Dear design office,

We rent automation to small machine shops. We own the equipment and pay for its repairs. We need a six-axis collaborative robot arm on a portable stand, about 4,000 a year. It should be a mid-priced product; we will pay more where that saves a repair visit.

The arm must carry 5 kg, with the load's centre up to 50 mm off the tool face, at 850 mm reach. Each joint should reach 180° a second, and base and wrists must turn a full turn either way. It must return to a taught point within 0.05 mm, measure contact forces up to 40 N at the tool, and hold its load if the power fails. It works two shifts beside machine tools, at 0 to 50 °C and IP54.

Two people bring it by van. Arm and stand together may weigh 45 kg, the stand must fit a 700 mm circle, and it must come apart without tools. At full speed it may be fixed to the floor. For setting up it must also stand free with 5 kg, at low speed, and must not fall over in a power cut.

Our fixtures expect the arm's mounting face 500 mm above the floor. The arm must also fit our fixed pedestals: four M8 on a 132 mm circle and two 8 mm dowels 130 mm apart. Tools follow ISO 9409-1-50-4-M6 and plug into an eight-pin M8 socket, 24 V, 1 A. Our control box gives 48 V, 570 W at most, and an RS-485 bus through a five-pin M17 plug.

Our technicians must be able to change any joint's electronics on site with hand tools, without taking the arm apart.

You build cast and machined motion equipment, but you don't cut precision gears or wind motors, and dedicated tooling must earn its cost at this volume.

Regards,
Fleet engineering

The designer's answer:

**1. What the load asks of each joint**

Links of 425 and 392.2 mm put the first wrist axis at 817 mm, and the next offset of 99.7 mm brings the flange to 917 mm. That leaves room to work at 850 mm with the tool turned.

Fully stretched, with the load 50 mm off the flange, its centre is at most 997 mm out: 5 × 9.81 × 0.997 = 49 N m. The arm's own weight adds an estimated 61 N m, so the shoulder holds about 110 N m. The elbow holds about 50. Wrist 1 holds about 10: 5 × 9.81 × 0.18 = 8.8, plus the links beyond it. Wrist 2 holds about 7.5. Base and wrist 3 mainly accelerate.

**2. Two joint sizes, not one or six**

Six equal joints would be simplest to stock. But the gear and motor parts of the large joint weigh 1.29 kg more than the small ones. Three of them at the wrist add 3 × 1.29 × 9.81 × 0.85 = 32 N m at the shoulder, before heavier housings. That takes 110 to 142 N m and leaves almost nothing of a 150 N m drive for acceleration. Six different joints would multiply tooling and spares. So base, shoulder and elbow share a 116 mm module, and the wrists a 77 mm one. Wrist 2 has a longer side port.

The forearm runs 131.2 mm beside the upper arm. Their tubes pass with 50.7 mm between them, so the arm folds for the van.

**3. Bought strain wave gears and frameless motors**

One arc minute of backlash moves the flange by 0.27 mm at 917 mm, so an ordinary planetary gear is out. Strain wave units at 101:1 come with a crossed roller bearing and a hollow middle. At 180°/s the motor turns at 30 × 101 = 3,030 rpm.

- Large: holding takes 110 / 101 = 1.09 N m from a 1.4 N m motor, before gear losses. Lifting through a gear of about 70% efficiency takes 1.09 / 0.7 = 1.56 N m, above the motor's continuous rating, so lifts at full stretch must be short. The 150 N m peak exceeds the continuous motor rating and is for acceleration only. The gear is rated at 67 N m for full life, 108 as a mean and 157 as a repeated peak.
- Small: the motor gives 0.42 N m. The gear is rated at 7.8 N m, 11 as a mean and 28 peak.

Larger gears would bring full-life rating at full stretch, but also more weight on every joint before them. I have drawn the smaller ones on the guess that a working cycle isn't held stretched out; section 12 leaves that open.

**4. A brake that slips**

A pin that locks the motor shaft rigidly at 3,030 rpm would send the rotor's energy through the gear. Instead, the pin drops between the spokes of a steel star, which slips between two bronze washers. In the large joint a 180 N spring gives 2 × 0.3 × 180 × 0.0168 = 1.8 N m, or 183 at the joint. At a friction of 0.2 it still holds 122 N m, against 110 needed. At 0.35, with a quarter more for gear friction, a stop reaches about 268 N m, only 6% under the gear's 284 N m limit and on guessed friction, so it has to be measured before release. A shim under the spring sets each brake after running in.

**5. Wires through the middle, without slip rings**

Slip rings wear and need room. A tube through each gear carries one power pair and one bus pair to the next board. At every joint but the elbow they lie loose, with a slack loop under the lid. One turn over the shortest large set that has to twist, 400 mm, twists it by 900°/m; over the 235 mm set to the tool it is 1,530°/m. Ties or clips at both ends keep the twist off the plugs. The supply is 570 / 48 = 11.9 A, so AWG16 runs to the elbow. A 5 A fuse there allows thinner wire through the 8 mm wrist tubes.

**6. Electronics behind one lid**

Board, encoder heads and plugs sit at the end away from the gear. Lid, guard plate and output encoder ring come off in that order. A shoulder and a flat on the cable tube put the ring back in place, so a board change leaves gear and motor alone. The brake's plate has two M3 screws of its own, countersunk under the thermal pad, in two more posts of the housing. Held by the board's studs alone it would come loose with the board, and a forgotten prop would drop the arm on the technician. At rest the large pin pushes the plate with 1.09 / 0.034 = 32 N, which two M3 screws hold easily. So the brake holds while the board is out, and only work on the brake itself needs the arm propped.

**7. Connections that open for repair**

The large connections have 16 face teeth under a V-clamp with two M5 screws. A bolted flange would need a ring of screws reached from outside. The clamp takes 19 mm of radius. On a wrist that would leave a 19.5 mm radius bore, inside the output screws at 21.5 mm, so wrists use a 67 mm spigot and eight radial M3 screws. Rubber rings cover both kinds.

**8. A stand that can't be heavy enough**

With 5 kg aboard, the weight rights 41.8 × 9.81 × 0.296 = 121 N m about the edge of a 592 mm foot. That exceeds the static 110, but not a 183 N m brake stop. Even a 700 mm foot gives only 144. Full speed therefore needs floor anchors: two M10 holes under the column. A solid disc would bring the total to about 47 kg, so the foot is a ring with four spokes, 11.7 kg.

Free-standing, the control box limits base, shoulder and elbow to 15°/s with 5 kg within 600 mm of the column, and the base drive to 30 N m. Switches under the column must sense the heads of both anchor screws seated before these limits lift, or a loose foot could tip over at full speed. Their wires can run up inside the column; on the fixed pedestals a bridging plug must stand in for them. The switches, their seats in the shoe and a safe input on the base's board have still to be worked out.

**9. Parting column and foot without tools**

Loose pins would leave play that the tool magnifies. The column's shoe instead sits between two 30° bevels. A toggle latch pulls 2.5 kN, drives the shoe down a wedge and its tongue under a toe plate. I estimate that the seat bears 270 N m of twist and 310 N m of tilt toward the toe plate. The twist is barely over the hardest brake stop, 268 N m, so the seat has to be tested. The tilt falls short: an upright arm, stopped as hard, also pushes the shoulder sideways with at least 268 / 0.997 = 269 N, 0.65 m above the seat, which makes 268 + 175 = 443 N m. A seat that slips or opens could swing the arm into someone: it needs a stronger latch, whose pull, over 2.5 × 443 / 310 = 3.6 kN, has to be worked out and which will be stiffer to shut. Opened, the column tips by 5° and is drawn out.

**10. Making it**

- Joint housings, 24,000 a year: die-cast A380 on three slides, with draft and 0.5 mm left for turning.
- Elbow piece, 4,000: gravity-cast A356 on a sand core, which makes the hollow bend. Walls of 12 mm behind its clamp necks keep them from dishing.
- Arm tubes and ends: 6061, bonded, so the long pieces stay plain tube.
- Clamp halves and output flanges: turned 7075.
- Shafts: turned and ground 42CrMo4. Stars: blanked from the same steel and hardened.
- Lids: moulded PC-ABS. Pads and gaskets: die-cut.
- Foot, toe plate and shoe: laser-cut steel; toe plate and shoe have milled seats. Column: extruded 6063 slot profile.
- Bought: gears, motors, bearings, seals, encoders, solenoids, force sensor, latch and handles.

**11. Assembly and service**

1. Bond the stator and middle bearing into the housing; add shaft, gear, seal and output flange.
2. Stack the brake, run it in and set its shim. Screw down the plate, then add pad, board, output encoder and guard.
3. Build foot and column, set the wedge with the column plumb, and dowel it.
4. Bolt on the base, clamp on the arm up to the forearm, then screw on wrists and tool end.
5. At each connection, slip the rubber ring over the link before joining, then thread and tie the wire set and close the lid behind it. Stretch the rings into place last.

**12. Check against the brief**

The anchor switches of section 8, the stronger latch of section 9 and lid gaskets of NBR are not yet in the model below, and each of them holds up its release.

- 5 kg at 850 mm: peak drive torque suffices, 150 N m against 110 at the shoulder and 28 against 10 at wrist 1. Gear life over two shifts is to be tested; at full stretch the shoulder is above its rated 67 N m and slightly above its 108 N m mean, and wrist 1 is above its rated 7.8 N m, so cycles must average less. The buyer's cycles have still to be asked for; if they average more, these joints need larger gears.
- 180°/s: to be tested at full load. The motors are wound for 3,100 and 3,800 rpm against 3,030 needed, so the large ones have only 2% in hand and may need a faster winding.
- Full turns at base and wrists: met, with the tool turned clear of the forearm; wire life to be tested.
- 0.05 mm repeatability: to be tested.
- 40 N contact force: met with a 50 N sensor, if the tool is tared in the pose where it works.
- Holding without power: met at rest, 122 N m against 110, down to a friction of 0.2; wear tests must show that it stays above that. The free runs of the stars in shoulder, elbow and wrist 1 together let a stretched arm sag by up to about 30 mm, plus the pins' drop time. Whether the buyer can allow that sag is open; more spokes would shorten it. The stopping path from full speed is to be tested.
- 48 V, 570 W: the supply wiring is sized for 12 A. The shoulder alone can give out 110 × 3.14 = 346 W. Through a gear of about 70% efficiency it takes 346 / 0.7 = 494 W, before the motor's own losses. That leaves 570 - 494 = 76 W for those and everything else, so this lift may itself have to be slowed, and combined moves must be limited; to be tested.
- IP54, 0 to 50 °C: to be tested.
- Oil and coolant: missed by the lid gaskets, whose EPDM foam swells in oil and must become NBR; the PC-ABS lids need a soak test.
- 45 kg: met by estimate, 36.8 kg.
- 700 mm circle: met, 592 mm.
- Mounting face at 500 mm: met, 10 + 8 + 467 + 15.
- Parting without tools: met between foot and column; the arm stays bolted to the column. Holding the column in the hardest brake stop: missed, the seat bears 310 N m of tilt against 443.
- Standing free through a power cut: to be tested at the reduced speeds and reach. Whether 600 mm is enough for setting up must be agreed with the buyer. Full speed only on an anchored foot: missed. Nothing senses the anchor screws; the release rests on a safety password, which is the stand's main weakness.
- Pedestal, tool, socket and control box interfaces: met, with four M8 on 132 mm, 8 mm dowels 130 mm apart, ISO 9409-1-50-4-M6, eight-pin M8 and five-pin M17.
- Electronics changed on site: met for the joints, by access from the lid. The board's screw holes have 0.2 mm of play a side, so a new board's zero must be set again. The tool board is reached only by unscrewing the tool end.
- Mid price: not costed, nor is it shown that dies and moulds earn their cost; both must be done before release.
- Working beside people: not shown. Contact forces and safe stops have to be worked out to ISO 10218-1 and ISO/TS 15066.

design.py (build123d, millimetres) builds the pieces and their assembly, and ends with product, the parts list, where each made piece names the folder of its shop programs. Its other words: bodies: what moves as one, the first standing still; joins: how the copies of a body hold; joints: a tree, each at 0 in the pose drawn; stops: copies that meet at the end of a range; couples: gears, screws, belts and cables; followers: pushed along until they touch; order: each copy with the way it comes from, and how far; show: about six seconds of the product at work; pushed: stays until it is moved on; yearly: how many are made in a year; spec: the ratings, loads, sizes and flows of such a product; drives: what moves each axis; tools: tool points with their payload; harnesses: wires and cables with their ends, holds and runs, cut to length; tolerances: datums, sizes and fits that matter, by piece. Part 1 of 3:

FILE: design.py
"""Six-axis collaborative arm, 5 kg and 850 mm, folded on its portable stand."""
import math
from functools import cache

from build123d import *


# ---------------------------------------------------------------- axes
STAND_HEIGHT = 500  # floor to the mounting face
SHOULDER_HEIGHT = 162.5
UPPER_ARM, FOREARM = 425, 392.2
UPPER_ARM_OFFSET, ELBOW_OFFSET = 137.8, 131.2  # sideways: base axis to upper arm, and back to the forearm
WRIST_1_OFFSET, WRIST_2_OFFSET, TOOL_OFFSET = 126.7, 99.7, 99.6
POSE = {"base": 0, "shoulder": -90, "elbow": 18, "wrist 1": 198, "wrist 2": 0, "wrist 3": 120}
RATIO = 101

# ---------------------------------------------------------------- joint modules
SLANT = 16  # of a housing's rim, high at the port
STOCK = 0.5  # left on a die casting for machining
DRAFT = 1  # of the die's cores
RIBS, RIB = 10, 1.4  # round the large port, and their thickness at the top
BREAK = 0.5  # lead-in chamfers
PRESS = 0.04  # interference on the diameter
BOND = 0.06  # glue gap on the diameter
BEARING_FIT, BEARING_BOND, BEARING_FLOAT = 0.01, 0.04, 0.02  # ground k5 seats; play for retaining compound, and for a ring that slides
PRELOAD_GAP = 1  # for the wave washer under the front bearing
STAR_T, SPOKE_CORNER = 2, 0.8  # brake star
SHIM_T = 1  # under the brake spring; the slip test picks it between 0.1 and 2
BRAKE_WASHER_T, SHAFT_FLAT = 1, 0.8  # a bronze washer on each side of the star, keyed on two flats of this depth
PLATE_T, PAD_T, BOARD_T, GUARD_T = 3, 0.6, 1.6, 1.5  # heat sink plate, thermal pad, board, guard plate
WASHER_D, WASHER_T = 7, 0.5  # soldered under the board: it is clamped on these, and they set the squeeze of the pad
HEAD_W, HEAD_T, HEAD_GAP = 5, 0.9, 0.5  # encoder read head and its air gap
RING_T, RING_HUB, RING_SCREW_AT, RING_SCREW_L, RING_FLAT = 2.5, 8, 5.5, 3, 0.4  # encoder rings; hub, set screw and flat of the output's
REAR_FLANGE, REAR_BOND = (0.75, 0.8), 0.1  # the cable tube's rear bearing: height and thickness of its flange, and its glue gap
TIE_BAR, TIE_SLOT, TIE_HOLE, TIE_ANGLE = 3, 6, 3, 22  # wire sets are tied to a bar in the port's window and to a mount on the guard plate
MOTOR_PLUG_PEGS = (40.3, 16, 3)  # of the large board's Mega-Fit header: place, pitch and hole
BOARD_STANDOFF = 12  # from the board to the guard plate
SOLENOID_H, PIN_STROKE, PIN_CLEAR, SOLENOID_NUT_T = 16, 3, 1, 2.5  # the solenoid's nose guides the pin to PIN_CLEAR over the star
GASKET_T, GASKET_GAP, GASKET_W = 3, 2.1, 2.6  # closed-cell EPDM foam, squeezed by a third
LID_WALL, LID_HOLE, NOTCH_W, NOTCH_FLOOR = 2.2, 3.6, 6.6, 2
LID_RIB, LID_RIB_DEPTH, LID_RIB_PLAY = (4, 1.2), 2.4, 0.2  # ribs that centre the lid in the housing's rim and take knocks
LID_NOSE = 1  # the lid follows the housing's flare toward the port
LID_ROWS = ((0, 1), (0.3, 0.99), (0.6, 0.97), (0.82, 0.93), (0.95, 0.87), (1, 0.79))  # share of the crown's height, share of the radius


class Module:
    """Sizes of a joint module. Its origin is where joint and port axes cross; the lid is at +z, the port at +x."""

    def __init__(self):
        self.SEAT = self.GEAR_FACE + self.GEAR_LENGTH  # the gear unit's seat in the housing
        self.GEAR_THREAD = self.GEAR_SCREW_L - self.GEAR_RING + 2.5
        self.FLOOR = self.SEAT + 0.5 + self.WALL  # the motor's side of the bulkhead
        self.STACK_0 = self.FLOOR + 1 + self.WINDING
        self.STACK_1 = self.STACK_0 + self.STACK
        self.WINDING_R = self.STATOR_D / 2 - self.STATOR_RIM
        self.ROTOR_0, self.ROTOR_1 = self.STACK_0 - 2, self.STACK_1 + 2
        self.STAR = self.STACK_1 + self.WINDING + 1.5
        self.CLIP = self.STAR + STAR_T + BRAKE_WASHER_T
        self.SPRING_ROOM, self.FLATS_0 = self.STAR - BRAKE_WASHER_T - self.STACK_1 - SHIM_T, self.STAR - 2 * BRAKE_WASHER_T
        self.PLATE = self.STAR + STAR_T + 4.5
        self.BOARD = self.PLATE + PLATE_T + WASHER_T
        self.SHAFT_END = self.BOARD - HEAD_T - HEAD_GAP
        self.OUTPUT_RING = self.BOARD + BOARD_T + HEAD_T + HEAD_GAP
        self.GUARD = self.BOARD + BOARD_T + BOARD_STANDOFF
        self.FRONT_Z = self.GEAR_FACE - self.FRONT[2]  # the output's side of each shaft bearing
        self.MIDDLE_Z = self.SEAT - self.MIDDLE[2]
        self.REAR_Z = self.GUARD + GUARD_T + REAR_FLANGE[1] - self.REAR[2]
        self.TUBE_0, self.TUBE_1 = self.FRONT_Z - 6, self.GUARD + 4
        self.RING_SEAT = self.TUBE_D - 1
        self.NOSE_L = self.PLATE + PLATE_T - self.STAR - STAR_T - PIN_CLEAR


class Large(Module):
    NAME = "Large"
    R, PORT_R, BLEND = 58, 57.2, 12  # barrel, port and the blend between them
    MOUTH, PORT = -60, 65.8  # the barrel's output end, the port's shoulder
    RIM, TOP, TOP_TILT, BEAD = 43.2, 66, 6, 4  # the rim and the lid's top on the axis; height of the lid's bead
    BAND_T, BAND_W, WEAR_W = 1.2, 15.6, 2  # flat ring; the wear ring or the seat under each of its edges
    BAND_STRETCH = 0.75  # on the radius
    POSTS, POST_R, POST_W = (45, 135, 225, 315), 48.5, 8  # posts under the lid's screws
    PLATE_POSTS = (75, 165)  # posts for the brake plate's own screws, on either side of the pin, which hold it while the board is out
    LID_STANDOFFS, LID_RIBS = (25, 20, 20, 25), (32, 70, 115, 155)  # the ribs stand at these angles to each side
    WALL, PORT_BORE, WINDOW = 3, 39, (32, -3, 34)  # wire window: width, lower and upper edge
    GEAR_R, GEAR_FACE, GEAR_LENGTH, GEAR_RING = 54, -53, 34, 22  # size 25 hat-type unit
    TEETH_R, TEETH_W, SPLINE_R, RACE_R = 30.5, 10, 40, 43
    GEAR_SCREW, GEAR_SCREWS, GEAR_SCREW_R, GEAR_SCREW_L = 4, 12, 50, 30
    FLANGE_SCREWS, FLANGE_SCREW_R, FLANGE_SCREW_L, FLANGE_T, HUB_R = 12, 34.5, 12, 6, 22
    SEAL_R, SEAL_Z = 50, -59
    FRONT, MIDDLE, REAR = (25, 37, 7), (30, 42, 7), (17, 23, 4)  # shaft bearings 6805 and 6806, the cable tube's F6703
    SHAFT_BORE, CAM_D, STAR_D, RING_D = 21, 27, 30, 28
    CLIP_SIZE, CLIP_FORM = (28.6, 1.5), (3.5, 5, 4.2)  # DIN 471: groove and thickness; back, lugs and gap
    BRAKE_SPRING, BEARING_SPRING = (30.6, 37, 0.6, 8, 180), (32, 36.5, 0.4, 2.5, 35)  # bore, outside, strip, free height, newtons as fitted
    STATOR_D, STATOR_RIM, GAP_D, ROTOR_D, STACK, WINDING = 85, 2.2, 63, 51, 13, 5.5
    TUBE_D, TUBE_BORE, RING_R, HEAD_R = 20, 14, 22, 18  # cable tube; encoder rings and their heads
    PIN_R, PIN_ANGLE, STAR_HUB_R, SHIM_D = 34, 105, 18.5, 42  # brake, and its shim ring to DIN 988
    SPOKES, SPOKE_R, SPOKE_W, SPOKE_FILLET = 3, 35, (8.5, 2), 12  # of the brake star; the widths are at root and tip
    SOLENOID_D, SOLENOID_THREAD, SOLENOID_NUT, PIN_D = 16, 10, 13, 5
    PLATE_R, PLUG_NOTCH, BOARD_EDGE = 53.5, (30, 48), 46  # notch under the plugs: its floor and width
    TIE_Y, TIE_R, TIE_H, BUNDLE_R = -11, 17, 18, 2.2  # tie bar, tie mount, and the wire set on them
    LOOP_R, LOOP_DROP = 42, 2  # the wire set's slack loop under the lid


class Small(Module):
    NAME = "Small"
    R, PORT_R, BLEND = 38.5, 37.7, 8
    MOUTH, PORT = -49.7, 42.7
    RIM, TOP, TOP_TILT, BEAD = 29.7, 56, 4, 3
    BAND_T, BAND_W, WEAR_W = 1, 8, 1.8
    BAND_STRETCH = 0.5
    POSTS, POST_R, POST_W = (60, 180, 300), 30, 7
    PLATE_POSTS = (100, 260)
    LID_STANDOFFS, LID_RIBS = (20, 15, 20), (42, 80, 110, 140)
    WALL, PORT_BORE, WINDOW = 2.5, 31.5, (26, -5, 27)
    GEAR_R, GEAR_FACE, GEAR_LENGTH, GEAR_RING = 35, -44, 23.5, 14  # size 14 hat-type unit
    TEETH_R, TEETH_W, SPLINE_R, RACE_R = 17.5, 7, 25, 27
    GEAR_SCREW, GEAR_SCREWS, GEAR_SCREW_R, GEAR_SCREW_L = 3, 9, 31.5, 20
    FLANGE_SCREWS, FLANGE_SCREW_R, FLANGE_SCREW_L, FLANGE_T, HUB_R = 8, 21.5, 10, 4.5, 15
    SEAL_R, SEAL_Z = 31, -47.5
    FRONT, MIDDLE, REAR = (15, 24, 5), (17, 26, 5), (10, 15, 4)  # shaft bearings 6802 and 6803, the cable tube's F6700
    SHAFT_BORE, CAM_D, STAR_D, RING_D = 13, 16.5, 18, 16
    CLIP_SIZE, CLIP_FORM = (17, 1.2), (2.4, 3.9, 3.6)
    BRAKE_SPRING, BEARING_SPRING = (18.6, 24.5, 0.3, 6.5, 45), (20, 23.5, 0.25, 2, 18)
    STATOR_D, STATOR_RIM, GAP_D, ROTOR_D, STACK, WINDING = 50, 1.6, 35, 26, 14, 4
    TUBE_D, TUBE_BORE, RING_R, HEAD_R = 12, 8, 15, 11.5
    PIN_R, PIN_ANGLE, STAR_HUB_R, SHIM_D = 23, 120, 12.5, 25
    SPOKES, SPOKE_R, SPOKE_W, SPOKE_FILLET = 4, 25, (5, 2.8), 5
    SOLENOID_D, SOLENOID_THREAD, SOLENOID_NUT, PIN_D = 12, 8, 10, 4
    PLATE_R, PLUG_NOTCH, BOARD_EDGE = 35, (20, 32), 29.5
    TIE_Y, TIE_R, TIE_H, BUNDLE_R = -8, 12, 13, 1.5
    LOOP_R, LOOP_DROP = 24, 0


class Long(Small):
    PORT, PORT_R, BLEND = 69.7, 38.1, 10  # wrist 2 stands further off
    PORT_BORE = 32.4


LARGE, SMALL, LONG = Large(), Small(), Long()

# ---------------------------------------------------------------- connections, all under the flat rings
FLANK = 30  # of the teeth and of the clamp's V
NECK = 6  # from the plane where two flanges meet to each shoulder
RIDGE_IN, NECK_IN, BORE_IN, CLAMP_SCREW_IN = 13, 16, 19, 7.5  # inside the flat ring's radius
RIDGE_T, CLAMP_W, CLAMP_SPLIT, CLAMP_SEAT, CLAMP_SINK, CLAMP_THREAD = 2.6, 11, 3, 8, 9, 12
TEETH, TOOTH_H, TOOTH_TOP, KEY_TOP, TOOTH_CLEAR = 16, 1.5, 3, 5, 0.3  # one tooth is wider
KEY_PIN, KEY_PIN_PROUD, KEY_PIN_HOLE, KEY_PIN_IN = (2.5, 6), 3.4, 2.8, 16.9  # a pin beside it keeps a wrongly clocked flange out of the clamp's V
COLLAR, SPIGOT_R, SPIGOT_L, SPIGOT_BORE = 7, 33.5, 7.5, 27.5  # screwed wrist connections
SPIGOT_PLAY = 0.005  # a side, at the least: 67 H7/g7, which the screws can draw shut, so that the collar grips the spigot
COLLAR_SCREWS, COLLAR_SCREW_AT, COLLAR_SINK = 8, 3.8, 5.6
COLLAR_R = SMALL.R - SMALL.BAND_T
COLLAR_END = SMALL.PORT + COLLAR - WRIST_2_OFFSET  # along the axis of the module whose output it takes

# ---------------------------------------------------------------- links
BASE_R, BASE_SKIRT, BASE_WAIST = 74.5, 20, 84
BASE_BOLT_R, BASE_BOLT_HOLE, BASE_BOLT_SEAT = 66, 8.5, 14  # four M8 on a circle of 132
BASE_DOWEL, BASE_DOWEL_R, BASE_DOWEL_DEPTH, BASE_SLOT = 8, 65, 10, 10  # one hole and one slot
POCKET_R, POCKET_AT, POCKET_OPEN = 8.5, 67.5, 50  # bolt pockets: nose radius, its centre, half the angle between the flanks
BASE_ROOM_R, BASE_LEDGE, EARTH_R, EARTH_DEPTH = 54, 76, 46, 9.5
WIRE_CLIP_D, WIRE_CLIP_T, WIRE_CLIP_LEG = 4, 1.2, 10  # P-clip: bundle, band, and from the screw to the bundle
SOCKET_Y, SOCKET_Z, SOCKET_FACE, SOCKET_THREAD = 67.5, 32, 28, 16  # the spot face takes a 19 mm socket spanner
BASE_TOP = SHOULDER_HEIGHT + LARGE.MOUTH - NECK
UPPER_TUBE_R, FORE_TUBE_R, FORE_R = 43, 37.5, 52  # tubes; the forearm's flat ring
UPPER_TUBE_BORE, FORE_TUBE_BORE = 40, 35
FLARE_0, FLARE_1, FLARE_END = 11, 27, 33  # the cone of a tube's end, from the plane of its teeth
LAP, LAP_WALL, LAP_STEP = 20, 3, 0.5  # bonded lap of a tube's end
ELBOW_REACH, ELBOW_WALL = 66, 4.5  # elbow axis to the plane of the forearm's teeth
ELBOW_END_WALL, ELBOW_FILLET = 12, 4  # the walls behind the necks are stiff, so that they don't dish and bend the necks
ELBOW_BORE_IN, ELBOW_MOUTH, ELBOW_ROOT_R = 23, 2, 0.8  # as cast, the necks need a thicker wall behind their hollows, and round roots
ELBOW_TOP = ELBOW_OFFSET + LARGE.MOUTH - NECK
UPPER_TUBE_L = UPPER_ARM - 2 * (LARGE.PORT + NECK + FLARE_END)
PLUG_LIP = 2  # of the forearm's wrist end
FORE_TUBE_L = FOREARM - ELBOW_REACH - FLARE_END - PLUG_LIP - COLLAR - SMALL.PORT

# ---------------------------------------------------------------- tool end, measured from the end of its collar
TOOL_R, TOOL_BODY, TOOL_FACE = 38, 36, TOOL_OFFSET + COLLAR_END
TOOL_ROOM_R, TOOL_WEB, TOOL_WEB_HOLE = 31, (24, 27.5), 7
SENSOR_R, SENSOR_T, SENSOR_OUTER_R, SENSOR_INNER_R, SENSOR_SCREWS = 33, 9, 27.5, 19.5, 6
SENSOR_PILOT, SENSOR_DOWEL, SENSOR_DOWEL_SEAT = (25, 2), (3, 8), 3.5  # the pilot centres the flange; a dowel clocks it, and one the sensor
TOOL_TIE_Y, TOOL_TIE_HOLES, TOOL_TIE_HOLE = -12, 6, 2.8  # the wire set is tied to the tool board through two holes
TOOL_BOARD_R, TOOL_BOARD_EDGE, TOOL_BOARD_HOLE, TOOL_SPACER = 29, 19, 4, 3.5
O_RING_CORD, O_RING_Z, O_RING_GROOVE = 1.5, 32, (1.2, 2)  # round the sensor; depth and width of its groove
TOOL_BOARD_SCREWS, TOOL_BOARD_SCREW_R = (60, 180, 300), 25
TOOL_BOARD_Z = TOOL_WEB[0] - TOOL_SPACER
TOOL_FLAT, TOOL_FLAT_W, TOOL_SOCKET_Z, TOOL_CHAMFER = 35.5, 16, 17, 3
# ISO 9409-1-50-4-M6
ISO_CIRCLE, ISO_SPIGOT, ISO_SPIGOT_H, ISO_RECESS, ISO_RECESS_H, ISO_PIN = 50, 63, 6.5, 31.5, 6.2, 6
ISO_THREAD_DEPTH, ISO_PIN_DEPTH, SENSOR_THREAD_DEPTH = 8, 7, 6
TOOL_FLANGE_T = TOOL_FACE - TOOL_WEB[1] - SENSOR_T

# ---------------------------------------------------------------- stand
FOOT_R, FOOT_INNER_R, FOOT_T, SPOKE_X_W, SPOKE_Y_W, FOOT_CORNER, HUB_CORNER = 296, 246, 10, 72, 62, 35, 28
COLUMN, SLOT_PITCH, SLOT_W = 80, 40, 8  # slot 8 profile
SLOT_LIP, SLOT_ROOM, SLOT_DEPTH, COLUMN_VOID, CORNER_VOID = 4.3, 20, 12.2, 26, 6
TOP_PLATE_R, TOP_PLATE_T, TOP_PLATE_BORE, TOP_PLATE_SINK = 75, 15, 15, 8.5
SHOE_T = 8  # the plate that closes the column's slots at the foot
# The shoe sits without play between two bevels. The latch draws it down the wedge, which drives its tongue under the toe plate with 4.7 kN,
# and the toe plate's bevel presses its heel on the foot. So it bears 270 N m about the column and 310 N m of tilt
BEVEL = 30  # of the tongue to the foot, and of the wedge to the column
TONGUE_L, TONGUE_W, TONGUE_T, TONGUE_TIP, TONGUE_CORNER = 5, 60, 4, 2.5, 2
TONGUE_X = -COLUMN / 2 - TONGUE_L
HEEL_L, SHOE_RELIEF = 10, 1  # behind its heel the shoe clears the foot
WEDGE_X, WEDGE_L, WEDGE_W, WEDGE_T, WEDGE_CORNER, WEDGE_PLAY = 30.5, 16, 68, 6, 5, 0.25  # its ends lead the shoe's notch in
NOTCH_INSET = 3.5  # of the notch's upright wall from the edge of its bevel
SHOE_PIN, SHOE_PIN_PROUD = (8, 14), 4.5  # two in the toe plate and two in the wedge take the thrust
TOE_PIN_Y, WEDGE_PIN_AT = 13, (39.5, 24)
SHOE_PIN_HOLE = SHOE_PIN[0] - 0.02
COLUMN_TILT, TILT_CENTRE = 5, 8.8  # unlatched, the column tips about a line over the tongue, clear of the wedge, and is drawn out
ANCHOR, ANCHOR_Y = 10, 26  # two countersunk holes under the shoe, for screwing the foot down
COLUMN_L = STAND_HEIGHT - TOP_PLATE_T - FOOT_T - SHOE_T
HANDLE_Y, HANDLE_L, HANDLE_W, HANDLE_H, HANDLE_HOLES = 266, 160, 26, 42, 132
TOE_L, TOE_W, TOE_T, TOE_HOLES = 36, 68, 8, (16, 44)
TOE_GAP, TOE_ROOF = 0.7, 4.35  # from the shoe; height of the rebate in front of the bevel, whose edge ends the column's tilt
TOE_X = -(COLUMN + TOE_L) / 2 - TOE_GAP
BLOCK_T, BLOCK_W, BLOCK_H, BLOCK_Z, POST_H, POST_T = 22, 60, 78, 121, 68, 15  # latch block and keeper post
BLOCK_BORE, BLOCK_SINK, LATCH_THREAD, POST_THREAD, COLUMN_THREAD = 11, 7.5, 11, 22, 26  # counterbores and depths of threads
LATCH_HOLES, KEEPER_HOLES, KEEPER_Z, POST_HOLES = (44, 48), (44, 30), 50, 24
BLOCK_HOLES = (SLOT_PITCH, 24)
LATCH_X = COLUMN / 2 + BLOCK_T
LATCH_AXIS, BOLT_LEGS = 17, 22  # the U-bolt: over the block, and between its legs
LEVER_PIVOT, TRUNNION_Y, LEVER_OPEN, BOLT_OPEN = (-24, LATCH_AXIS + 2), 22, 55, 45  # shut, the bolt's pull of 2.5 kN passes 2 inside the pivot

# metric threads: pitch, tap drill, clearance hole; socket heads: diameter, key
THREAD = {2.5: (0.45, 2.05, 2.7), 3: (0.5, 2.5, 3.4), 4: (0.7, 3.3, 4.5), 5: (0.8, 4.2, 5.5), 6: (1, 5, 6.6), 8: (1.25, 6.8, 9), 10: (1.5, 8.5, 11)}
CAP_HEAD = {2.5: (4.5, 2), 3: (5.5, 2.5), 4: (7, 3), 5: (8.5, 4), 6: (10, 5), 8: (13, 6)}
SUNK_HEAD, SUNK_UNDER = 2.24, 0.3  # ISO 10642: the head in diameters, and how far it lies under the face

UP, DOWN = (Align.CENTER, Align.CENTER, Align.MIN), (Align.CENTER, Align.CENTER, Align.MAX)
FLIP, TO_X = Rot(180, 0, 0), Rot(0, 90, 0)
ABOUT_X = Plane((0, 0, 0), x_dir=(0, 0, -1), z_dir=(0, -1, 0))  # carries (radius, x) outlines


# ================================================================ shared features
def tan(degrees):
    return math.tan(math.radians(degrees))


def polar(r, degrees):
    return r * math.cos(math.radians(degrees)), r * math.sin(math.radians(degrees))


def circle_of(r, count, start=0):
    return [polar(r, start + k * 360 / count) for k in range(count)]


def grid(dx, dy):
    return [(sx * dx / 2, sy * dy / 2) for sx, sy in ((1, 1), (-1, 1), (-1, -1), (1, -1))]


def outline(points, plane=Plane.XZ):
    """A closed sketch through (u, v) corners; a third figure rounds that corner."""
    with BuildSketch(plane) as sketch:
        with BuildLine():
            Polyline([p[:2] for p in points], close=True)
        make_face()
        for u, v, radius in (p for p in points if len(p) == 3):
            fillet(sketch.vertices().sort_by_distance((u, v, 0))[0], radius)
    return sketch.sketch


def band(r0, r1, z0, z1, edge=0):
    """The corners of a plain ring's section, with its edges broken."""
    if not edge:
        return [(r0, z0), (r1, z0), (r1, z1), (r0, z1)]
    return [(r0 + edge, z0), (r1 - edge, z0), (r1, z0 + edge), (r1, z1 - edge), (r1 - edge, z1), (r0 + edge, z1), (r0, z1 - edge), (r0, z0 + edge)]


def section(profile):
    """The section of a turned piece, from its outside and its inside, each listed with z rising."""
    outside, inside = profile
    return outline(outside + inside[::-1])


def ring(points):
    with BuildPart() as piece:
        revolve(outline(points), Axis.Z)
    return piece.part


def tapped_hole(d, depth):
    """A blind thread at each current location, drilled two pitches deeper."""
    pitch, core, _ = THREAD[d]
    CounterBoreHole(core / 2, d / 2, depth, depth + 2 * pitch)


def neck(r, z=0, way=1, toothed=False):
    """The ridge and groove that a V-clamp grips, from the free end at z toward the shoulder."""
    root = RIDGE_T + (NECK_IN - RIDGE_IN) * tan(FLANK)
    steps = ((RIDGE_IN, -TOOTH_H if toothed else 0), (RIDGE_IN, RIDGE_T), (NECK_IN, root), (NECK_IN, NECK))
    return [(r - inset, z + way * along) for inset, along in steps]


def band_seat(r, z=0, way=1):
    """The seat behind a neck's shoulder, on which an edge of the flat ring seals."""
    return [(r - LARGE.BAND_T, z + way * along) for along in (NECK, NECK + LARGE.WEAR_W)]


def key_pin_at(r):
    return Pos(*polar(r - KEY_PIN_IN, 180 / TEETH))


def key_pin_hole(r, toothed):
    """Place, diameter and depth of the pin's seat, or of the toothed flange's hole for it."""
    return (key_pin_at(r) * FLIP, KEY_PIN_HOLE, KEY_PIN_PROUD + 0.1) if toothed else (key_pin_at(r), KEY_PIN[0] - 0.02, KEY_PIN[1] - KEY_PIN_PROUD + 0.5)


def drill_key_pin(r, toothed):
    at, d, depth = key_pin_hole(r, toothed)
    with Locations(at):
        Cylinder(d / 2, depth, align=DOWN, mode=Mode.SUBTRACT)


def tooth_tops():
    return [(k * 360 / TEETH, TOOTH_TOP if k else KEY_TOP) for k in range(TEETH)]


@cache
def tooth_bars(r):
    """Radial bars with the teeth's section, pointing to -z from the plane of a connection."""
    with BuildPart() as bars:
        for angle, top in tooth_tops():
            tip, root = top / 2 - TOOTH_CLEAR / tan(FLANK), top / 2 + (TOOTH_H + TOOTH_CLEAR) / tan(FLANK)
            across = Plane.YZ.rotated((0, 0, angle)).offset(r - BORE_IN - 2)
            low = -TOOTH_H - TOOTH_CLEAR
            extrude(outline([(-tip, low), (tip, low), (root, TOOTH_CLEAR), (-root, TOOTH_CLEAR)], across), BORE_IN - RIDGE_IN + 3, dir=across.z_dir)
    return bars.part


@cache
def tooth_gaps(r):
    with BuildPart() as gaps:
        revolve(outline(band(r - BORE_IN - 0.5, r - RIDGE_IN + 0.5, -TOOTH_H - 1, TOOTH_CLEAR)), Axis.Z)
        add(tooth_bars(r), mode=Mode.SUBTRACT)
    return gaps.part


def radial(r, z):
    """Where the screws of a wrist connection stand, each with its z outward."""
    return [Rot(0, 0, (k + 0.5) * 360 / COLLAR_SCREWS) * Pos(r, 0, z) * TO_X for k in range(COLLAR_SCREWS)]


def collar_holes():
    """Countersunk holes at each current location; the heads lie just under the collar's skin."""
    Cylinder(THREAD[3][2] / 2, COLLAR_R - SPIGOT_R + 1, align=DOWN, mode=Mode.SUBTRACT)
    with Locations((0, 0, 0.5)):
        Cone(0.5, COLLAR_SINK / 2 + 0.5, COLLAR_SINK / 2, align=DOWN, mode=Mode.SUBTRACT)


def sloped(z, slope, x=0):
    """A plane that crosses the axis at z and rises toward the port, with its origin at x."""
    return Plane((x, 0, z + slope * x), x_dir=(1, 0, slope), z_dir=(-slope, 0, 1))


def post_points(j):
    return [polar(j.POST_R, angle) for angle in j.POSTS]


def plate_screw_points(j):
    return [polar(j.POST_R, angle) for angle in j.PLATE_POSTS]


def gear_screw_angles(j):
    return [(j.POSTS[0] + k * 360 // j.GEAR_SCREWS) % 360 for k in range(j.GEAR_SCREWS)]


def gear_screw_points(j):
    return [polar(j.GEAR_SCREW_R, angle) for angle in gear_screw_angles(j)]


def flange_screw_points(j):
    return circle_of(j.FLANGE_SCREW_R, j.FLANGE_SCREWS)


def port_end(j):
    return j.PORT + (NECK if j is LARGE else COLLAR)


# ================================================================ joint housings
@cache
def housing_skin(j):
    """The tee of barrel and port, blended, between its three end faces as cast."""
    with BuildPart() as skin:
        Cylinder(j.R, 4 * j.R, rotation=(0, 0, 180))
        with BuildSketch(Plane.YZ.rotated((90, 0, 0))):
            Circle(j.PORT_R)
        extrude(amount=j.PORT + j.BLEND)
        fillet(skin.edges().filter_by(GeomType.BSPLINE), j.BLEND)
        split(bisect_by=sloped(j.RIM, tan(SLANT)), keep=Keep.BOTTOM)
        split(bisect_by=Plane.XY.offset(j.MOUTH - STOCK), keep=Keep.TOP)
        split(bisect_by=Plane.YZ.offset(j.PORT + STOCK), keep=Keep.BOTTOM)
    return skin.part


@cache
def gear_room(j):
    """The room for the gear unit as cast, with the bulkhead's bearing boss standing in it"""
    z0, seat, boss = j.MOUTH - 2, j.SEAT - STOCK, j.MIDDLE[1] / 2
    bore = j.GEAR_R - 0.3
    return ring([(0, z0), (bore, z0), (bore - (seat - z0) * tan(DRAFT), seat, 1), (j.RACE_R + 2, seat), (j.RACE_R, j.SEAT + 0.5),
                 (boss + 3, j.SEAT + 0.5, 1), (boss + 2.6, j.MIDDLE_Z), (boss - 0.3, j.MIDDLE_Z), (boss - 0.7, seat),
                 (boss - 1.4, seat), (boss - 1.8, j.FLOOR), (0, j.FLOOR)])


@cache
def motor_room(j):
    """The room under the lid as cast, less the stator's sleeve, the screw bosses and the posts"""
    top, stator, wall, winding = j.TOP + 10, j.STATOR_D / 2, j.R - j.WALL - 0.5, j.WINDING_R + 1 - STOCK
    shoulder, sleeve = j.STACK_0 + STOCK, j.STATOR_D / 2 + 2.4
    with BuildPart() as room:
        revolve(outline([(0, j.FLOOR), (winding - 0.4, j.FLOOR, 0.5), (winding, shoulder), (stator - 0.8, shoulder), (stator - 0.3, j.STACK_1),
                         (sleeve, j.STACK_1), (sleeve + 0.7, j.FLOOR, 1.5), (wall, j.FLOOR, 1.5), (wall + (top - j.FLOOR) * tan(DRAFT), top), (0, top)]), Axis.Z)
        for angle in gear_screw_angles(j):
            post = angle in j.POSTS + j.PLATE_POSTS
            height = (j.PLATE + STOCK if post else j.SEAT + j.GEAR_THREAD - 1.5) - j.FLOOR
            with BuildSketch(Plane.XY.offset(j.FLOOR - 1).rotated((0, 0, angle))):
                with Locations((stator + 1, 0)):
                    RectangleRounded(j.R - stator + 2, j.POST_W, 1, align=(Align.MIN, Align.CENTER))
            extrude(amount=height + 1, taper=DRAFT if post else 3 * DRAFT, mode=Mode.SUBTRACT)
    return room.part


def port_cells(j, x1):
    """The ring of cells between the large port's neck and its skin, parted by ribs"""
    inner, outer, lean, rib = j.R - RIDGE_IN + 0.8, j.PORT_R - j.WALL + 0.7, x1 * tan(2 * DRAFT), RIB / 2
    with BuildPart() as cells:
        revolve(outline([(inner + lean / 2, 0), (outer - lean, 0), (outer, x1), (inner, x1)], ABOUT_X), Axis.X)
        for k in range(RIBS):
            across = Plane.XY.rotated((k * 360 / RIBS, 0, 0))
            extrude(outline([(0, -rib - lean), (x1, -rib), (x1, rib), (0, rib + lean)], across), j.R, dir=across.z_dir, mode=Mode.SUBTRACT)
    return cells.part


@cache
def port_room(j):
    """The port's bore, its wire window with a slot for the tie beside it and, in the large size, the cells round the neck"""
    x1 = port_end(j) + 2
    lean = x1 * tan(DRAFT)
    width, low, high = j.WINDOW
    half, bar, sill = width / 2, j.TIE_Y - TIE_BAR / 2, high - TIE_SLOT
    with BuildPart() as room:
        revolve(outline([(0, 0), (j.PORT_BORE - lean, 0), (j.PORT_BORE, x1), (0, x1)], ABOUT_X), Axis.X)
        if j is LARGE:
            add(port_cells(j, x1))
        else:
            revolve(outline([(0, port_end(j) - SPIGOT_L + STOCK), (SPIGOT_R - 0.8, port_end(j) - SPIGOT_L + STOCK), (SPIGOT_R - 0.3, x1), (0, x1)], ABOUT_X), Axis.X)
        Cylinder(j.R, 4 * j.R, rotation=(0, 0, 180), mode=Mode.SUBTRACT)
        for corners in ([(-half, low, 6), (half, low, 6), (half, high, 6), (bar + TIE_BAR, high, 2), (bar + TIE_BAR, sill - TIE_BAR, 3), (-half, sill - TIE_BAR, 2)],
                        [(bar - TIE_BAR, sill, 1.2), (bar, sill, 1.2), (bar, high, 1.2), (bar - TIE_BAR, high, 1.2)]):
            extrude(outline(corners, Plane.YZ.offset(j.R + 1)), -9, taper=4 * DRAFT)
    return room.part


def port_stub(j):
    """The neck or collar on the port's shoulder as cast"""
    r, x0, x1 = j.R - RIDGE_IN if j is LARGE else COLLAR_R - 0.1, j.PORT + STOCK, port_end(j) + STOCK
    with BuildPart() as stub:
        revolve(outline([(0, x0), (r + 0.65, x0), (r + 0.35, x1), (0, x1)], ABOUT_X), Axis.X)
    return stub.part


@cache
def housing_casting(j):
    with BuildPart() as casting:
        add(housing_skin(j))
        add(port_stub(j))
        for room in (gear_room, motor_room, port_room):
            add(room(j), mode=Mode.SUBTRACT)
    return casting.part


def housing_cuts(j):
    """The turned faces of a housing as (radius, place along the axis), each from its mouth inward"""
    seal, boss, stator, end = j.GEAR_R + 0.5, (j.MIDDLE[1] + BEARING_BOND) / 2, (j.STATOR_D + BOND) / 2, port_end(j)
    rebate = wear_ring_sizes(j)[0] - 0.04
    port = neck(j.R, end, -1) + band_seat(j.R, end, -1) if j is LARGE else [(COLLAR_R, end), (COLLAR_R, j.PORT)]
    return {"rebate": [(rebate, j.MOUTH), (rebate, j.MOUTH + j.WEAR_W), (j.R + 3, j.MOUTH + j.WEAR_W)],
            "gear": [(seal + 0.2, j.MOUTH), (seal, j.MOUTH + 0.6), (seal, j.SEAL_Z + 4), (j.GEAR_R, j.SEAL_Z + 4.5), (j.GEAR_R, j.SEAT), (j.RACE_R, j.SEAT)],
            "bearing": [(boss + BREAK, j.MIDDLE_Z), (boss, j.MIDDLE_Z + BREAK), (boss, j.SEAT), (boss - 2, j.SEAT)],
            "stator": [(stator + BREAK, j.STACK_1), (stator, j.STACK_1 - BREAK), (stator, j.STACK_0),
                       (j.WINDING_R + 1, j.STACK_0), (j.WINDING_R + 1, j.FLOOR + 1), (j.WINDING_R - 1, j.FLOOR + 1)],
            "port": port + [(j.R + 2, port[-1][1])],
            "socket": [(SPIGOT_R + BREAK, end), (SPIGOT_R, end - BREAK), (SPIGOT_R, end - SPIGOT_L), (j.PORT_BORE - 1, end - SPIGOT_L)]}


def housing(j):
    cuts, end, far = housing_cuts(j), port_end(j), j.R + 12
    with BuildPart() as shell:
        add(housing_casting(j))
        # output end: face, wear ring's rebate, seats of seal, gear and bearing; then the stator's seat
        revolve(outline([(far, j.MOUTH - 2), (far, j.MOUTH + j.WEAR_W), *cuts["rebate"][1::-1], *cuts["gear"], (j.RACE_R, j.MOUTH - 2)]), Axis.Z, mode=Mode.SUBTRACT)
        for seat in (cuts["bearing"], cuts["stator"]):
            revolve(outline([(0, seat[0][1]), *seat, (0, seat[-1][1])]), Axis.Z, mode=Mode.SUBTRACT)
        with Locations([Pos(x, y, j.SEAT) * FLIP for x, y in gear_screw_points(j)]):
            tapped_hole(j.GEAR_SCREW, j.GEAR_THREAD)
        with Locations([(x, y, j.PLATE) for x, y in post_points(j) + plate_screw_points(j)]):
            tapped_hole(3, 7)
        with Locations((0, 0, j.PLATE)):  # the posts are faced, short of the wall
            Cylinder(j.PLATE_R + 0.5, 2, align=UP, mode=Mode.SUBTRACT)
        # side port
        revolve(outline([(0, end + 2), (0, end), *cuts["port"], (j.R + 2, end + 2)], ABOUT_X), Axis.X, mode=Mode.SUBTRACT)
        if j is LARGE:
            with Locations(Pos(end, 0, 0) * TO_X):
                add(tooth_bars(j.R), mode=Mode.SUBTRACT)
                drill_key_pin(j.R, False)
        else:
            revolve(outline([(0, end), *cuts["socket"], (0, end - SPIGOT_L)], ABOUT_X), Axis.X, mode=Mode.SUBTRACT)
            with Locations([TO_X * at for at in radial(COLLAR_R - 0.1, end - COLLAR_SCREW_AT)]):
                collar_holes()
    return shell.part


def make_large_housing():
    return housing(LARGE)


def make_small_housing():
    return housing(SMALL)


def make_long_housing():
    return housing(LONG)


# ================================================================ lids
def lid_seats(j):
    """Angle and height of the standoffs' tops, on which the lid is screwed."""
    return [(angle, j.GUARD + GUARD_T + length) for angle, length in zip(j.POSTS, j.LID_STANDOFFS)]


@cache
def lid_body(j, wall=0):
    """The lid's outside or, with a wall, the room in it. Its sections level out from the slanted rim to the top."""
    rim, r, nose = j.RIM + GASKET_GAP, j.R - wall, LID_NOSE
    with BuildPart() as body:
        for rise, share in LID_ROWS:
            slope = tan(SLANT) + rise * (tan(j.TOP_TILT) - tan(SLANT))
            with BuildSketch(sloped(rim + j.BEAD + rise * (j.TOP - wall - rim - j.BEAD), slope, nose)):
                Ellipse((share * r + nose) * math.hypot(1, slope), share * r)
        loft()
        for z, out in ((rim, 0.2), (rim + j.BEAD, 0.1)) if wall else ((rim, 1), (rim + j.BEAD, 0.7)):
            with BuildSketch(sloped(z, tan(SLANT), nose)):
                Ellipse((r + out + nose) * math.hypot(1, tan(SLANT)), r + out)
        loft()
        for angle, z in lid_seats(j):
            with BuildSketch(Plane.XY.offset(z if wall else z + NOTCH_FLOOR).rotated((0, 0, angle))):
                with Locations((j.POST_R + 8, 0)):
                    SlotCenterToCenter(16, NOTCH_W + 1.6 * wall)
            extrude(amount=16, taper=-4, mode=Mode.SUBTRACT)
        if not wall:
            split(bisect_by=Plane.YZ.offset(-j.R - 0.8), keep=Keep.TOP)  # a flat for the gate
    return body.part


@cache
def lid_ribs(j):
    """Blades that stand in from the lid's wall, and reach past its rim into the housing with a lead-in"""
    (width, thickness), angles = LID_RIB, [side * angle for angle in j.LID_RIBS for side in (1, -1)]
    with BuildPart() as ribs:
        for angle in angles:
            rim = j.RIM + polar(j.R - j.WALL, angle)[0] * tan(SLANT)
            r, tip = j.R - j.WALL - 0.5 + (rim - j.FLOOR) * tan(DRAFT) - LID_RIB_PLAY, rim - LID_RIB_DEPTH
            with BuildSketch(Plane.XY.offset(tip).rotated((0, 0, angle))):
                with Locations((r - width, 0)):
                    Rectangle(width + 3.5, thickness, align=(Align.MIN, Align.CENTER))
            extrude(amount=j.TOP + 8 - tip, taper=-0.5)
            wall = outline([(r - 1, tip - 0.5), (r - 0.03, tip + 1), (r + 0.1, rim + 4), (j.R + 5, rim + 4), (j.R + 5, tip - 0.5)], Plane.XZ.rotated((0, 0, angle)))
            add(extrude(wall, 2, both=True, mode=Mode.PRIVATE).split(sloped(j.RIM + GASKET_GAP, tan(SLANT)), Keep.BOTTOM), mode=Mode.SUBTRACT)
    return ribs.part


def lid(j):
    with BuildPart() as cap:
        add(lid_ribs(j))
        split(bisect_by=sloped(j.RIM + GASKET_GAP, tan(SLANT)), keep=Keep.BOTTOM)
        add(lid_body(j))
        add(lid_body(j, LID_WALL) - lid_ribs(j), mode=Mode.SUBTRACT)
        with Locations([(*polar(j.POST_R, angle), z + NOTCH_FLOOR) for angle, z in lid_seats(j)]):
            Cylinder(LID_HOLE / 2, NOTCH_FLOOR, align=DOWN, mode=Mode.SUBTRACT)
    return cap.part


def make_large_lid():
    return lid(LARGE)


def make_small_lid():
    return lid(SMALL)


def lid_gasket(j):
    stretch, r = math.hypot(1, tan(SLANT)), j.R - 0.2
    with BuildPart() as gasket:
        with BuildSketch():
            with Locations((LID_NOSE * stretch, 0)):
                Ellipse((r + LID_NOSE) * stretch, r)
            Ellipse((r - GASKET_W) * stretch, r - GASKET_W, mode=Mode.SUBTRACT)
        extrude(amount=GASKET_T)
    return gasket.part


def make_large_lid_gasket():
    return lid_gasket(LARGE)


def make_small_lid_gasket():
    return lid_gasket(SMALL)


# ================================================================ drive train
def spigot(z):
    """The outside of a wrist connection's spigot, from its tip to the collar's end at z."""
    r = SPIGOT_R - SPIGOT_PLAY
    return [(r - BREAK, z - SPIGOT_L), (r, z - SPIGOT_L + BREAK)]


def flange_pocket(j):
    """Inner and outer radius, and floor, of the ring-shaped pocket for the flange's screws."""
    return j.HUB_R, j.R - BORE_IN if j is LARGE else SPIGOT_BORE, j.GEAR_FACE - j.FLANGE_T


def output_flange_profile(j):
    lip, seat, hole, pilot = j.GEAR_FACE + 2, (j.FRONT[1] + BEARING_FLOAT) / 2, j.TUBE_D / 2 - 0.5, j.SPLINE_R + 0.02
    if j is LARGE:
        outside = neck(j.R, j.MOUTH - NECK, toothed=True) + [(j.SEAL_R, j.MOUTH)]
    else:
        outside = spigot(COLLAR_END) + [(SPIGOT_R - SPIGOT_PLAY, j.SEAL_Z - 1), (j.SEAL_R, j.SEAL_Z - 1)]
    outside += [(j.SEAL_R, lip - 1.2), (j.SEAL_R - BREAK, lip)]
    bore, floor = flange_pocket(j)[1], j.FRONT_Z - PRELOAD_GAP
    inside = [(bore, outside[0][1]), (bore, j.TUBE_0), (hole, j.TUBE_0), (hole, floor - 0.3), (hole + 0.3, floor), (seat, floor),
              (seat, j.GEAR_FACE - BREAK), (seat + BREAK, j.GEAR_FACE), (pilot, j.GEAR_FACE), (pilot, lip - BREAK), (pilot + BREAK, lip)]
    return outside, inside


def output_flange(j):
    hub, bore, floor = flange_pocket(j)
    with BuildPart() as flange:
        revolve(section(output_flange_profile(j)), Axis.Z)
        revolve(outline(band(hub, bore, j.TUBE_0, floor)), Axis.Z, mode=Mode.SUBTRACT)
        with Locations([(x, y, j.GEAR_FACE) for x, y in flange_screw_points(j)]):
            Hole(THREAD[j.GEAR_SCREW][2] / 2, j.FLANGE_T)
        if j is LARGE:
            with Locations((0, 0, j.MOUTH - NECK)):
                add(tooth_gaps(j.R), mode=Mode.SUBTRACT)
                drill_key_pin(j.R, True)
        else:
            with Locations(radial(SPIGOT_R, COLLAR_END - COLLAR_SCREW_AT)):
                Hole(1.5, SPIGOT_R - SPIGOT_BORE + 1)
    return flange.part


def make_large_output_flange():
    return output_flange(LARGE)


def make_small_output_flange():
    return output_flange(SMALL)


def motor_shaft_profile(j):
    """Seats from the output on: front bearing, wave generator, middle bearing, rotor, brake star, encoder ring."""
    front, cam, middle = (j.FRONT[0] + BEARING_FIT) / 2, (j.CAM_D + PRESS) / 2, (j.MIDDLE[0] + BEARING_FIT) / 2
    rotor, star, end = (j.ROTOR_D - BOND) / 2, (j.STAR_D - 0.1) / 2, (j.RING_D - BOND) / 2
    collar, step, bore = j.ROTOR_D / 2 + 1.5, j.SHAFT_END - RING_T, j.SHAFT_BORE / 2
    outside = [(front - 0.3, j.FRONT_Z), (front, j.FRONT_Z + BREAK), (front, j.GEAR_FACE), (cam - 0.2, j.GEAR_FACE), (cam, j.GEAR_FACE + BREAK),
               (cam, j.MIDDLE_Z - 0.7), (middle, j.MIDDLE_Z), (middle, j.SEAT), (middle + 1.3, j.SEAT),
               (middle + 1.3, j.ROTOR_0 - 1.5, 1), (collar, j.ROTOR_0 - 1.5), (collar, j.ROTOR_0), (rotor, j.ROTOR_0), (rotor, j.STACK_1 - BREAK), (rotor - BREAK, j.STACK_1),
               (star, j.STACK_1), (star, step - 0.3), (star - 0.3, step), (end, step), (end, j.SHAFT_END - 0.3), (end - 0.3, j.SHAFT_END)]
    return outside, [(bore, j.FRONT_Z), (bore, j.SHAFT_END)]


def motor_shaft(j):
    groove, width = j.CLIP_SIZE
    with BuildPart() as shaft:
        revolve(section(motor_shaft_profile(j)), Axis.Z)
        revolve(outline(band(groove / 2, j.STAR_D, j.CLIP - 0.1, j.CLIP + width)), Axis.Z, mode=Mode.SUBTRACT)  # DIN 471; the clip bears on its far wall
        with Locations((0, 0, j.FLATS_0)), PolarLocations(j.STAR_D / 2 - SHAFT_FLAT, 2):
            Box(2, j.STAR_D, j.SHAFT_END - j.FLATS_0, align=(Align.MIN, Align.CENTER, Align.MIN), mode=Mode.SUBTRACT)
    return shaft.part


def make_large_motor_shaft():
    return motor_shaft(LARGE)


def make_small_motor_shaft():
    return motor_shaft(SMALL)


def cable_tube_profile(j):
    """Seats from the output on: flange, encoder ring against its shoulder, rear bearing. Both mouths are rounded for the wires."""
    r, floor, step = j.TUBE_D / 2, j.FRONT_Z - PRELOAD_GAP, j.OUTPUT_RING + RING_HUB
    front, seat, rear, bore = r - 0.5 - BEARING_BOND / 2, (j.RING_SEAT - BEARING_FLOAT) / 2, (j.REAR[0] - BEARING_FLOAT) / 2, j.TUBE_BORE / 2
    outside = [(front - 0.3, j.TUBE_0), (front, j.TUBE_0 + BREAK), (front, floor), (r, floor), (r, j.OUTPUT_RING), (seat, j.OUTPUT_RING),
               (seat, step), (rear, step + 0.7), (rear, j.TUBE_1 - BREAK), (rear - 0.2, j.TUBE_1)]
    return outside, [(bore + 0.55, j.TUBE_0), (bore, j.TUBE_0 + 0.7, 2), (bore, j.TUBE_1 - 0.7, 2), (bore + 0.55, j.TUBE_1)]


def ring_flat(j):
    """The flat for the encoder ring's set screw: from the axis, and where it starts."""
    return j.RING_SEAT / 2 - RING_FLAT, j.OUTPUT_RING + RING_SCREW_AT - 2


def cable_tube(j):
    x, z = ring_flat(j)
    with BuildPart() as tube:
        revolve(section(cable_tube_profile(j)), Axis.Z)
        with Locations((x, 0, z)):
            Box(2, j.TUBE_D, RING_HUB, align=(Align.MIN, Align.CENTER, Align.MIN), mode=Mode.SUBTRACT)
    return tube.part


def make_large_cable_tube():
    return cable_tube(LARGE)


def make_small_cable_tube():
    return cable_tube(SMALL)


def brake_star(j):
    """Light, with tapered spokes that spring: at full speed the large one meets its pin with 0.22 J and 1.4 kN, and bends to 1130 of its 1500 MPa."""
    root, tip = (width / 2 for width in j.SPOKE_W)
    with BuildPart() as star:
        with BuildSketch() as blank:
            Circle(j.STAR_HUB_R)
            with PolarLocations(0, j.SPOKES):
                Polygon((j.STAR_HUB_R - 1, -root), (j.SPOKE_R, -tip), (j.SPOKE_R, tip), (j.STAR_HUB_R - 1, root), align=None)
            fillet(blank.vertices().sort_by_distance((0, 0, 0))[:2 * j.SPOKES], j.SPOKE_FILLET)
            fillet(blank.vertices().sort_by_distance((0, 0, 0))[-2 * j.SPOKES:], SPOKE_CORNER)
            Circle(j.STAR_D / 2 + 0.05, mode=Mode.SUBTRACT)
        extrude(amount=STAR_T)
    return star.part


def make_large_brake_star():
    return brake_star(LARGE)


def make_small_brake_star():
    return brake_star(SMALL)


def brake_washer(j):
    with BuildPart() as washer:
        with BuildSketch() as bore:
            Circle(j.STAR_D / 2 + 0.05)
            Rectangle(j.STAR_D - 2 * SHAFT_FLAT + 0.15, 2 * j.STAR_D, mode=Mode.INTERSECT)
        Cylinder(j.STAR_HUB_R, BRAKE_WASHER_T, align=UP)
        extrude(bore.sketch, BRAKE_WASHER_T, mode=Mode.SUBTRACT)
    return washer.part


def make_large_brake_washer():
    return brake_washer(LARGE)


def make_small_brake_washer():
    return brake_washer(SMALL)


def plate_outline(j, pad=False):
    """The heat sink plate, or the pad on it, with the notch under the board's plugs."""
    floor, width = j.PLUG_NOTCH
    with BuildSketch() as blank:
        Circle(j.PLATE_R)
        with Locations((floor, 0)):
            Rectangle(j.R, width, align=(Align.MIN, Align.CENTER), mode=Mode.SUBTRACT)
        fillet(blank.vertices(), 2)
        Circle(j.RING_R + 1.5, mode=Mode.SUBTRACT)
        for angle in j.POSTS:
            with Locations(polar(j.POST_R + 5 * pad, angle)):
                if pad:
                    SlotCenterToCenter(10, WASHER_D + 1, rotation=angle, mode=Mode.SUBTRACT)
                else:
                    Circle(THREAD[3][2] / 2, mode=Mode.SUBTRACT)
        with Locations(polar(j.PIN_R, j.PIN_ANGLE)):
            if pad:
                Rectangle(j.R, j.SOLENOID_D + 2, rotation=j.PIN_ANGLE, mode=Mode.SUBTRACT)
            else:
                Circle(j.SOLENOID_THREAD / 2, mode=Mode.SUBTRACT)
    return blank.sketch


def flat_piece(sketch, thickness):
    with BuildPart() as piece:
        extrude(sketch, thickness)
    return piece.part


def heat_sink_plate(j):
    with BuildPart() as plate:
        extrude(plate_outline(j), PLATE_T)
        with Locations([(x, y, PLATE_T) for x, y in plate_screw_points(j)]):
            sunk_hole(3)
    return plate.part


def make_large_heat_sink_plate():
    return heat_sink_plate(LARGE)

def make_small_heat_sink_plate():
    return heat_sink_plate(SMALL)


def make_large_thermal_pad():
    return flat_piece(plate_outline(LARGE, pad=True), PAD_T)


def make_small_thermal_pad():
    return flat_piece(plate_outline(SMALL, pad=True), PAD_T)


def drive_board(j):
    with BuildPart() as board:
        with BuildSketch():
            Circle(j.PLATE_R)
            with Locations((j.BOARD_EDGE, 0)):  # the wires come up past this edge
                Rectangle(j.R, 2 * j.R, align=(Align.MIN, Align.CENTER), mode=Mode.SUBTRACT)
            with Locations(polar(j.PIN_R + 10, j.PIN_ANGLE)):
                SlotCenterToCenter(20, j.SOLENOID_D + 1.5, rotation=j.PIN_ANGLE, mode=Mode.SUBTRACT)
            Circle(j.TUBE_D / 2 + 1, mode=Mode.SUBTRACT)
            with Locations(post_points(j)):
                Circle(THREAD[3][2] / 2, mode=Mode.SUBTRACT)
        extrude(amount=BOARD_T)
    return board.part


def make_large_drive_board():
    x, pitch, d = MOTOR_PLUG_PEGS
    with BuildPart() as board:
        add(drive_board(LARGE))
        with Locations([(x, side * pitch / 2) for side in (1, -1)]):
            Hole(d / 2)
    return board.part


def make_small_drive_board():
    return drive_board(SMALL)


def guard_plate(j):
    """Carries the cable tube's rear bearing, which centres it before it is screwed down, and the tie mount."""
    with BuildPart() as plate:
        with BuildSketch():
            Circle(j.RING_R + 1.5)
            for angle in j.POSTS:
                with Locations(polar(j.POST_R / 2, angle)):
                    SlotCenterToCenter(j.POST_R, 8, rotation=angle)
            Circle((j.REAR[1] + REAR_BOND) / 2, mode=Mode.SUBTRACT)
            with Locations(polar(j.TIE_R, TIE_ANGLE)):
                Circle(TIE_HOLE / 2, mode=Mode.SUBTRACT)
            with Locations(post_points(j)):
                Circle(THREAD[3][2] / 2, mode=Mode.SUBTRACT)
        extrude(amount=GUARD_T)
    return plate.part


def make_large_guard_plate():
    return guard_plate(LARGE)


def make_small_guard_plate():
    return guard_plate(SMALL)


# ================================================================ clamps and rings
def clamp_profile(r):
    """The V-clamp: it bears on the two ridges' flanks only"""
    lip, root, skin, half = r - NECK_IN + 0.5, r - RIDGE_IN + 0.6, r - LARGE.BAND_T, CLAMP_W / 2
    vee = [(at, RIDGE_T + (r - RIDGE_IN - at) * tan(FLANK)) for at in (root, lip)] + [(lip, half)]
    return [(skin - 0.3, -half), (skin, 0.3 - half), (skin, half - 0.3), (skin - 0.3, half)], [(at, -z) for at, z in vee[::-1]] + vee


def clamp_screws(r, y):
    return [Pos(side * (r - CLAMP_SCREW_IN), y, 0) * Rot(-90, 0, 0) for side in (1, -1)]


def clamp_half(r, tapped):
    with BuildPart() as half:
        revolve(section(clamp_profile(r)), Axis.Z)
        split(bisect_by=Plane.ZX.offset(CLAMP_SPLIT / 2), keep=Keep.TOP)
        if tapped:
            with Locations([at * FLIP for at in clamp_screws(r, CLAMP_SPLIT / 2)]):
                tapped_hole(5, CLAMP_THREAD)
        else:
            with Locations(clamp_screws(r, CLAMP_SEAT)):
                Hole(THREAD[5][2] / 2, CLAMP_SEAT)
            with BuildSketch(Plane.XZ.offset(-CLAMP_SEAT)):
                with Locations(circle_of(r, 2)):
                    SlotCenterToCenter(2 * CLAMP_SCREW_IN, CLAMP_SINK)
            extrude(amount=-r, mode=Mode.SUBTRACT)
    return half.part


def make_clamp_half():
    return clamp_half(LARGE.R, False)


def make_tapped_clamp_half():
    return clamp_half(LARGE.R, True)


def make_forearm_clamp_half():
    return clamp_half(FORE_R, False)


def make_tapped_forearm_clamp_half():
    return clamp_half(FORE_R, True)


def flat_ring_sizes(j, r):
    """Inner and outer radius and width."""
    return r - j.BAND_T - j.BAND_STRETCH, r - 0.25, j.BAND_W


def wear_ring_sizes(j):
    """The flat ring presses it down on the housing's rebate, where it slides and closes the turning gap."""
    return j.R - j.BAND_T - 1, j.R - j.BAND_T, j.WEAR_W - 0.2


def sleeve(r0, r1, length):
    return ring(band(r0, r1, 0, length))


def make_large_flat_ring():
    return sleeve(*flat_ring_sizes(LARGE, LARGE.R))


def make_forearm_flat_ring():
    return sleeve(*flat_ring_sizes(LARGE, FORE_R))


def make_small_flat_ring():
    return sleeve(*flat_ring_sizes(SMALL, SMALL.R))


def make_large_wear_ring():
    return sleeve(*wear_ring_sizes(LARGE))


def make_small_wear_ring():
    return sleeve(*wear_ring_sizes(SMALL))


# ================================================================ base, arm tubes, elbow
def base_profile():
    r, bore = LARGE.R, LARGE.R - BORE_IN
    outside = [(BASE_R - BREAK, 0), (BASE_R, BREAK), (BASE_R, BASE_SKIRT, 40), (r, BASE_WAIST, 30), (r, BASE_TOP - NECK - LARGE.WEAR_W)]
    outside += (neck(r, BASE_TOP, -1) + band_seat(r, BASE_TOP, -1))[::-1]
    return outside, [(BASE_ROOM_R + 1, 0), (BASE_ROOM_R, 1), (BASE_ROOM_R, BASE_LEDGE, 2), (bore, BASE_LEDGE), (bore, BASE_TOP)]


def base_bolt_points():
    return circle_of(BASE_BOLT_R, 4, 45)


def base_dowel_points():
    return circle_of(BASE_DOWEL_R, 2)


SOCKET_AT = Pos(0, SOCKET_Y, SOCKET_Z) * Rot(-90, 0, 0)
EARTH_AT, WIRE_CLIP_AT = (Rot(0, 0, angle) * Pos(EARTH_R, 0, BASE_LEDGE) * FLIP for angle in (0, 180))


def make_base():
    apex = POCKET_AT - POCKET_R / math.sin(math.radians(POCKET_OPEN))
    with BuildPart() as base:
        revolve(section(base_profile()), Axis.Z)
        for angle in range(45, 360, 90):
            floor = Plane.XY.offset(BASE_BOLT_SEAT).rotated((0, 0, angle))
            extrude(outline([(apex, 0, POCKET_R), (apex + 24, -24 * tan(POCKET_OPEN)), (apex + 24, 24 * tan(POCKET_OPEN))], floor), BASE_WAIST, dir=(0, 0, 1), mode=Mode.SUBTRACT)
        with Locations([(x, y, BASE_BOLT_SEAT) for x, y in base_bolt_points()]):
            Hole(BASE_BOLT_HOLE / 2, BASE_BOLT_SEAT)
        with BuildSketch():
            with Locations(base_dowel_points()[0]):
                Circle((BASE_DOWEL + 0.02) / 2)
            with Locations(base_dowel_points()[1]):
                SlotCenterToCenter(BASE_SLOT - BASE_DOWEL, BASE_DOWEL + 0.04)
        extrude(amount=BASE_DOWEL_DEPTH, mode=Mode.SUBTRACT)
        with Locations(SOCKET_AT):
            Cylinder(SOCKET_FACE / 2, 10, align=UP, mode=Mode.SUBTRACT)
            Cylinder(SOCKET_THREAD / 2, 20, align=DOWN, mode=Mode.SUBTRACT)
        with Locations(EARTH_AT, WIRE_CLIP_AT):
            tapped_hole(4, EARTH_DEPTH)
        with Locations((0, 0, BASE_TOP)):
            add(tooth_bars(LARGE.R), mode=Mode.SUBTRACT)
            drill_key_pin(LARGE.R, False)
    return base.part


def tube_end_profile(r, tube_r, tube_bore):
    """A flared end: toothed flange, seat of the flat ring, cone, and the lap that is bonded into the tube."""
    step, lap = NECK + LARGE.WEAR_W, tube_bore + LAP_STEP - BOND
    outside = neck(r, toothed=True) + band_seat(r) + [(r, step), (r, FLARE_0, 3), (tube_r, FLARE_1, 12), (tube_r, FLARE_END),
                                       (lap, FLARE_END), (lap, FLARE_END + LAP - 1), (lap - BREAK, FLARE_END + LAP)]
    bore = tube_bore - LAP_WALL
    return outside, [(r - BORE_IN, -TOOTH_H), (r - BORE_IN, FLARE_1 - 4), (bore, FLARE_1), (bore, FLARE_END + LAP - 1), (bore + 1, FLARE_END + LAP)]


UPPER_ARM_END, FOREARM_END = (LARGE.R, UPPER_TUBE_R, UPPER_TUBE_BORE), (FORE_R, FORE_TUBE_R, FORE_TUBE_BORE)


def tube_end(sizes):
    with BuildPart() as end:
        revolve(section(tube_end_profile(*sizes)), Axis.Z)
        add(tooth_gaps(sizes[0]), mode=Mode.SUBTRACT)
        drill_key_pin(sizes[0], True)
    return end.part


def make_upper_arm_end():
    return tube_end(UPPER_ARM_END)
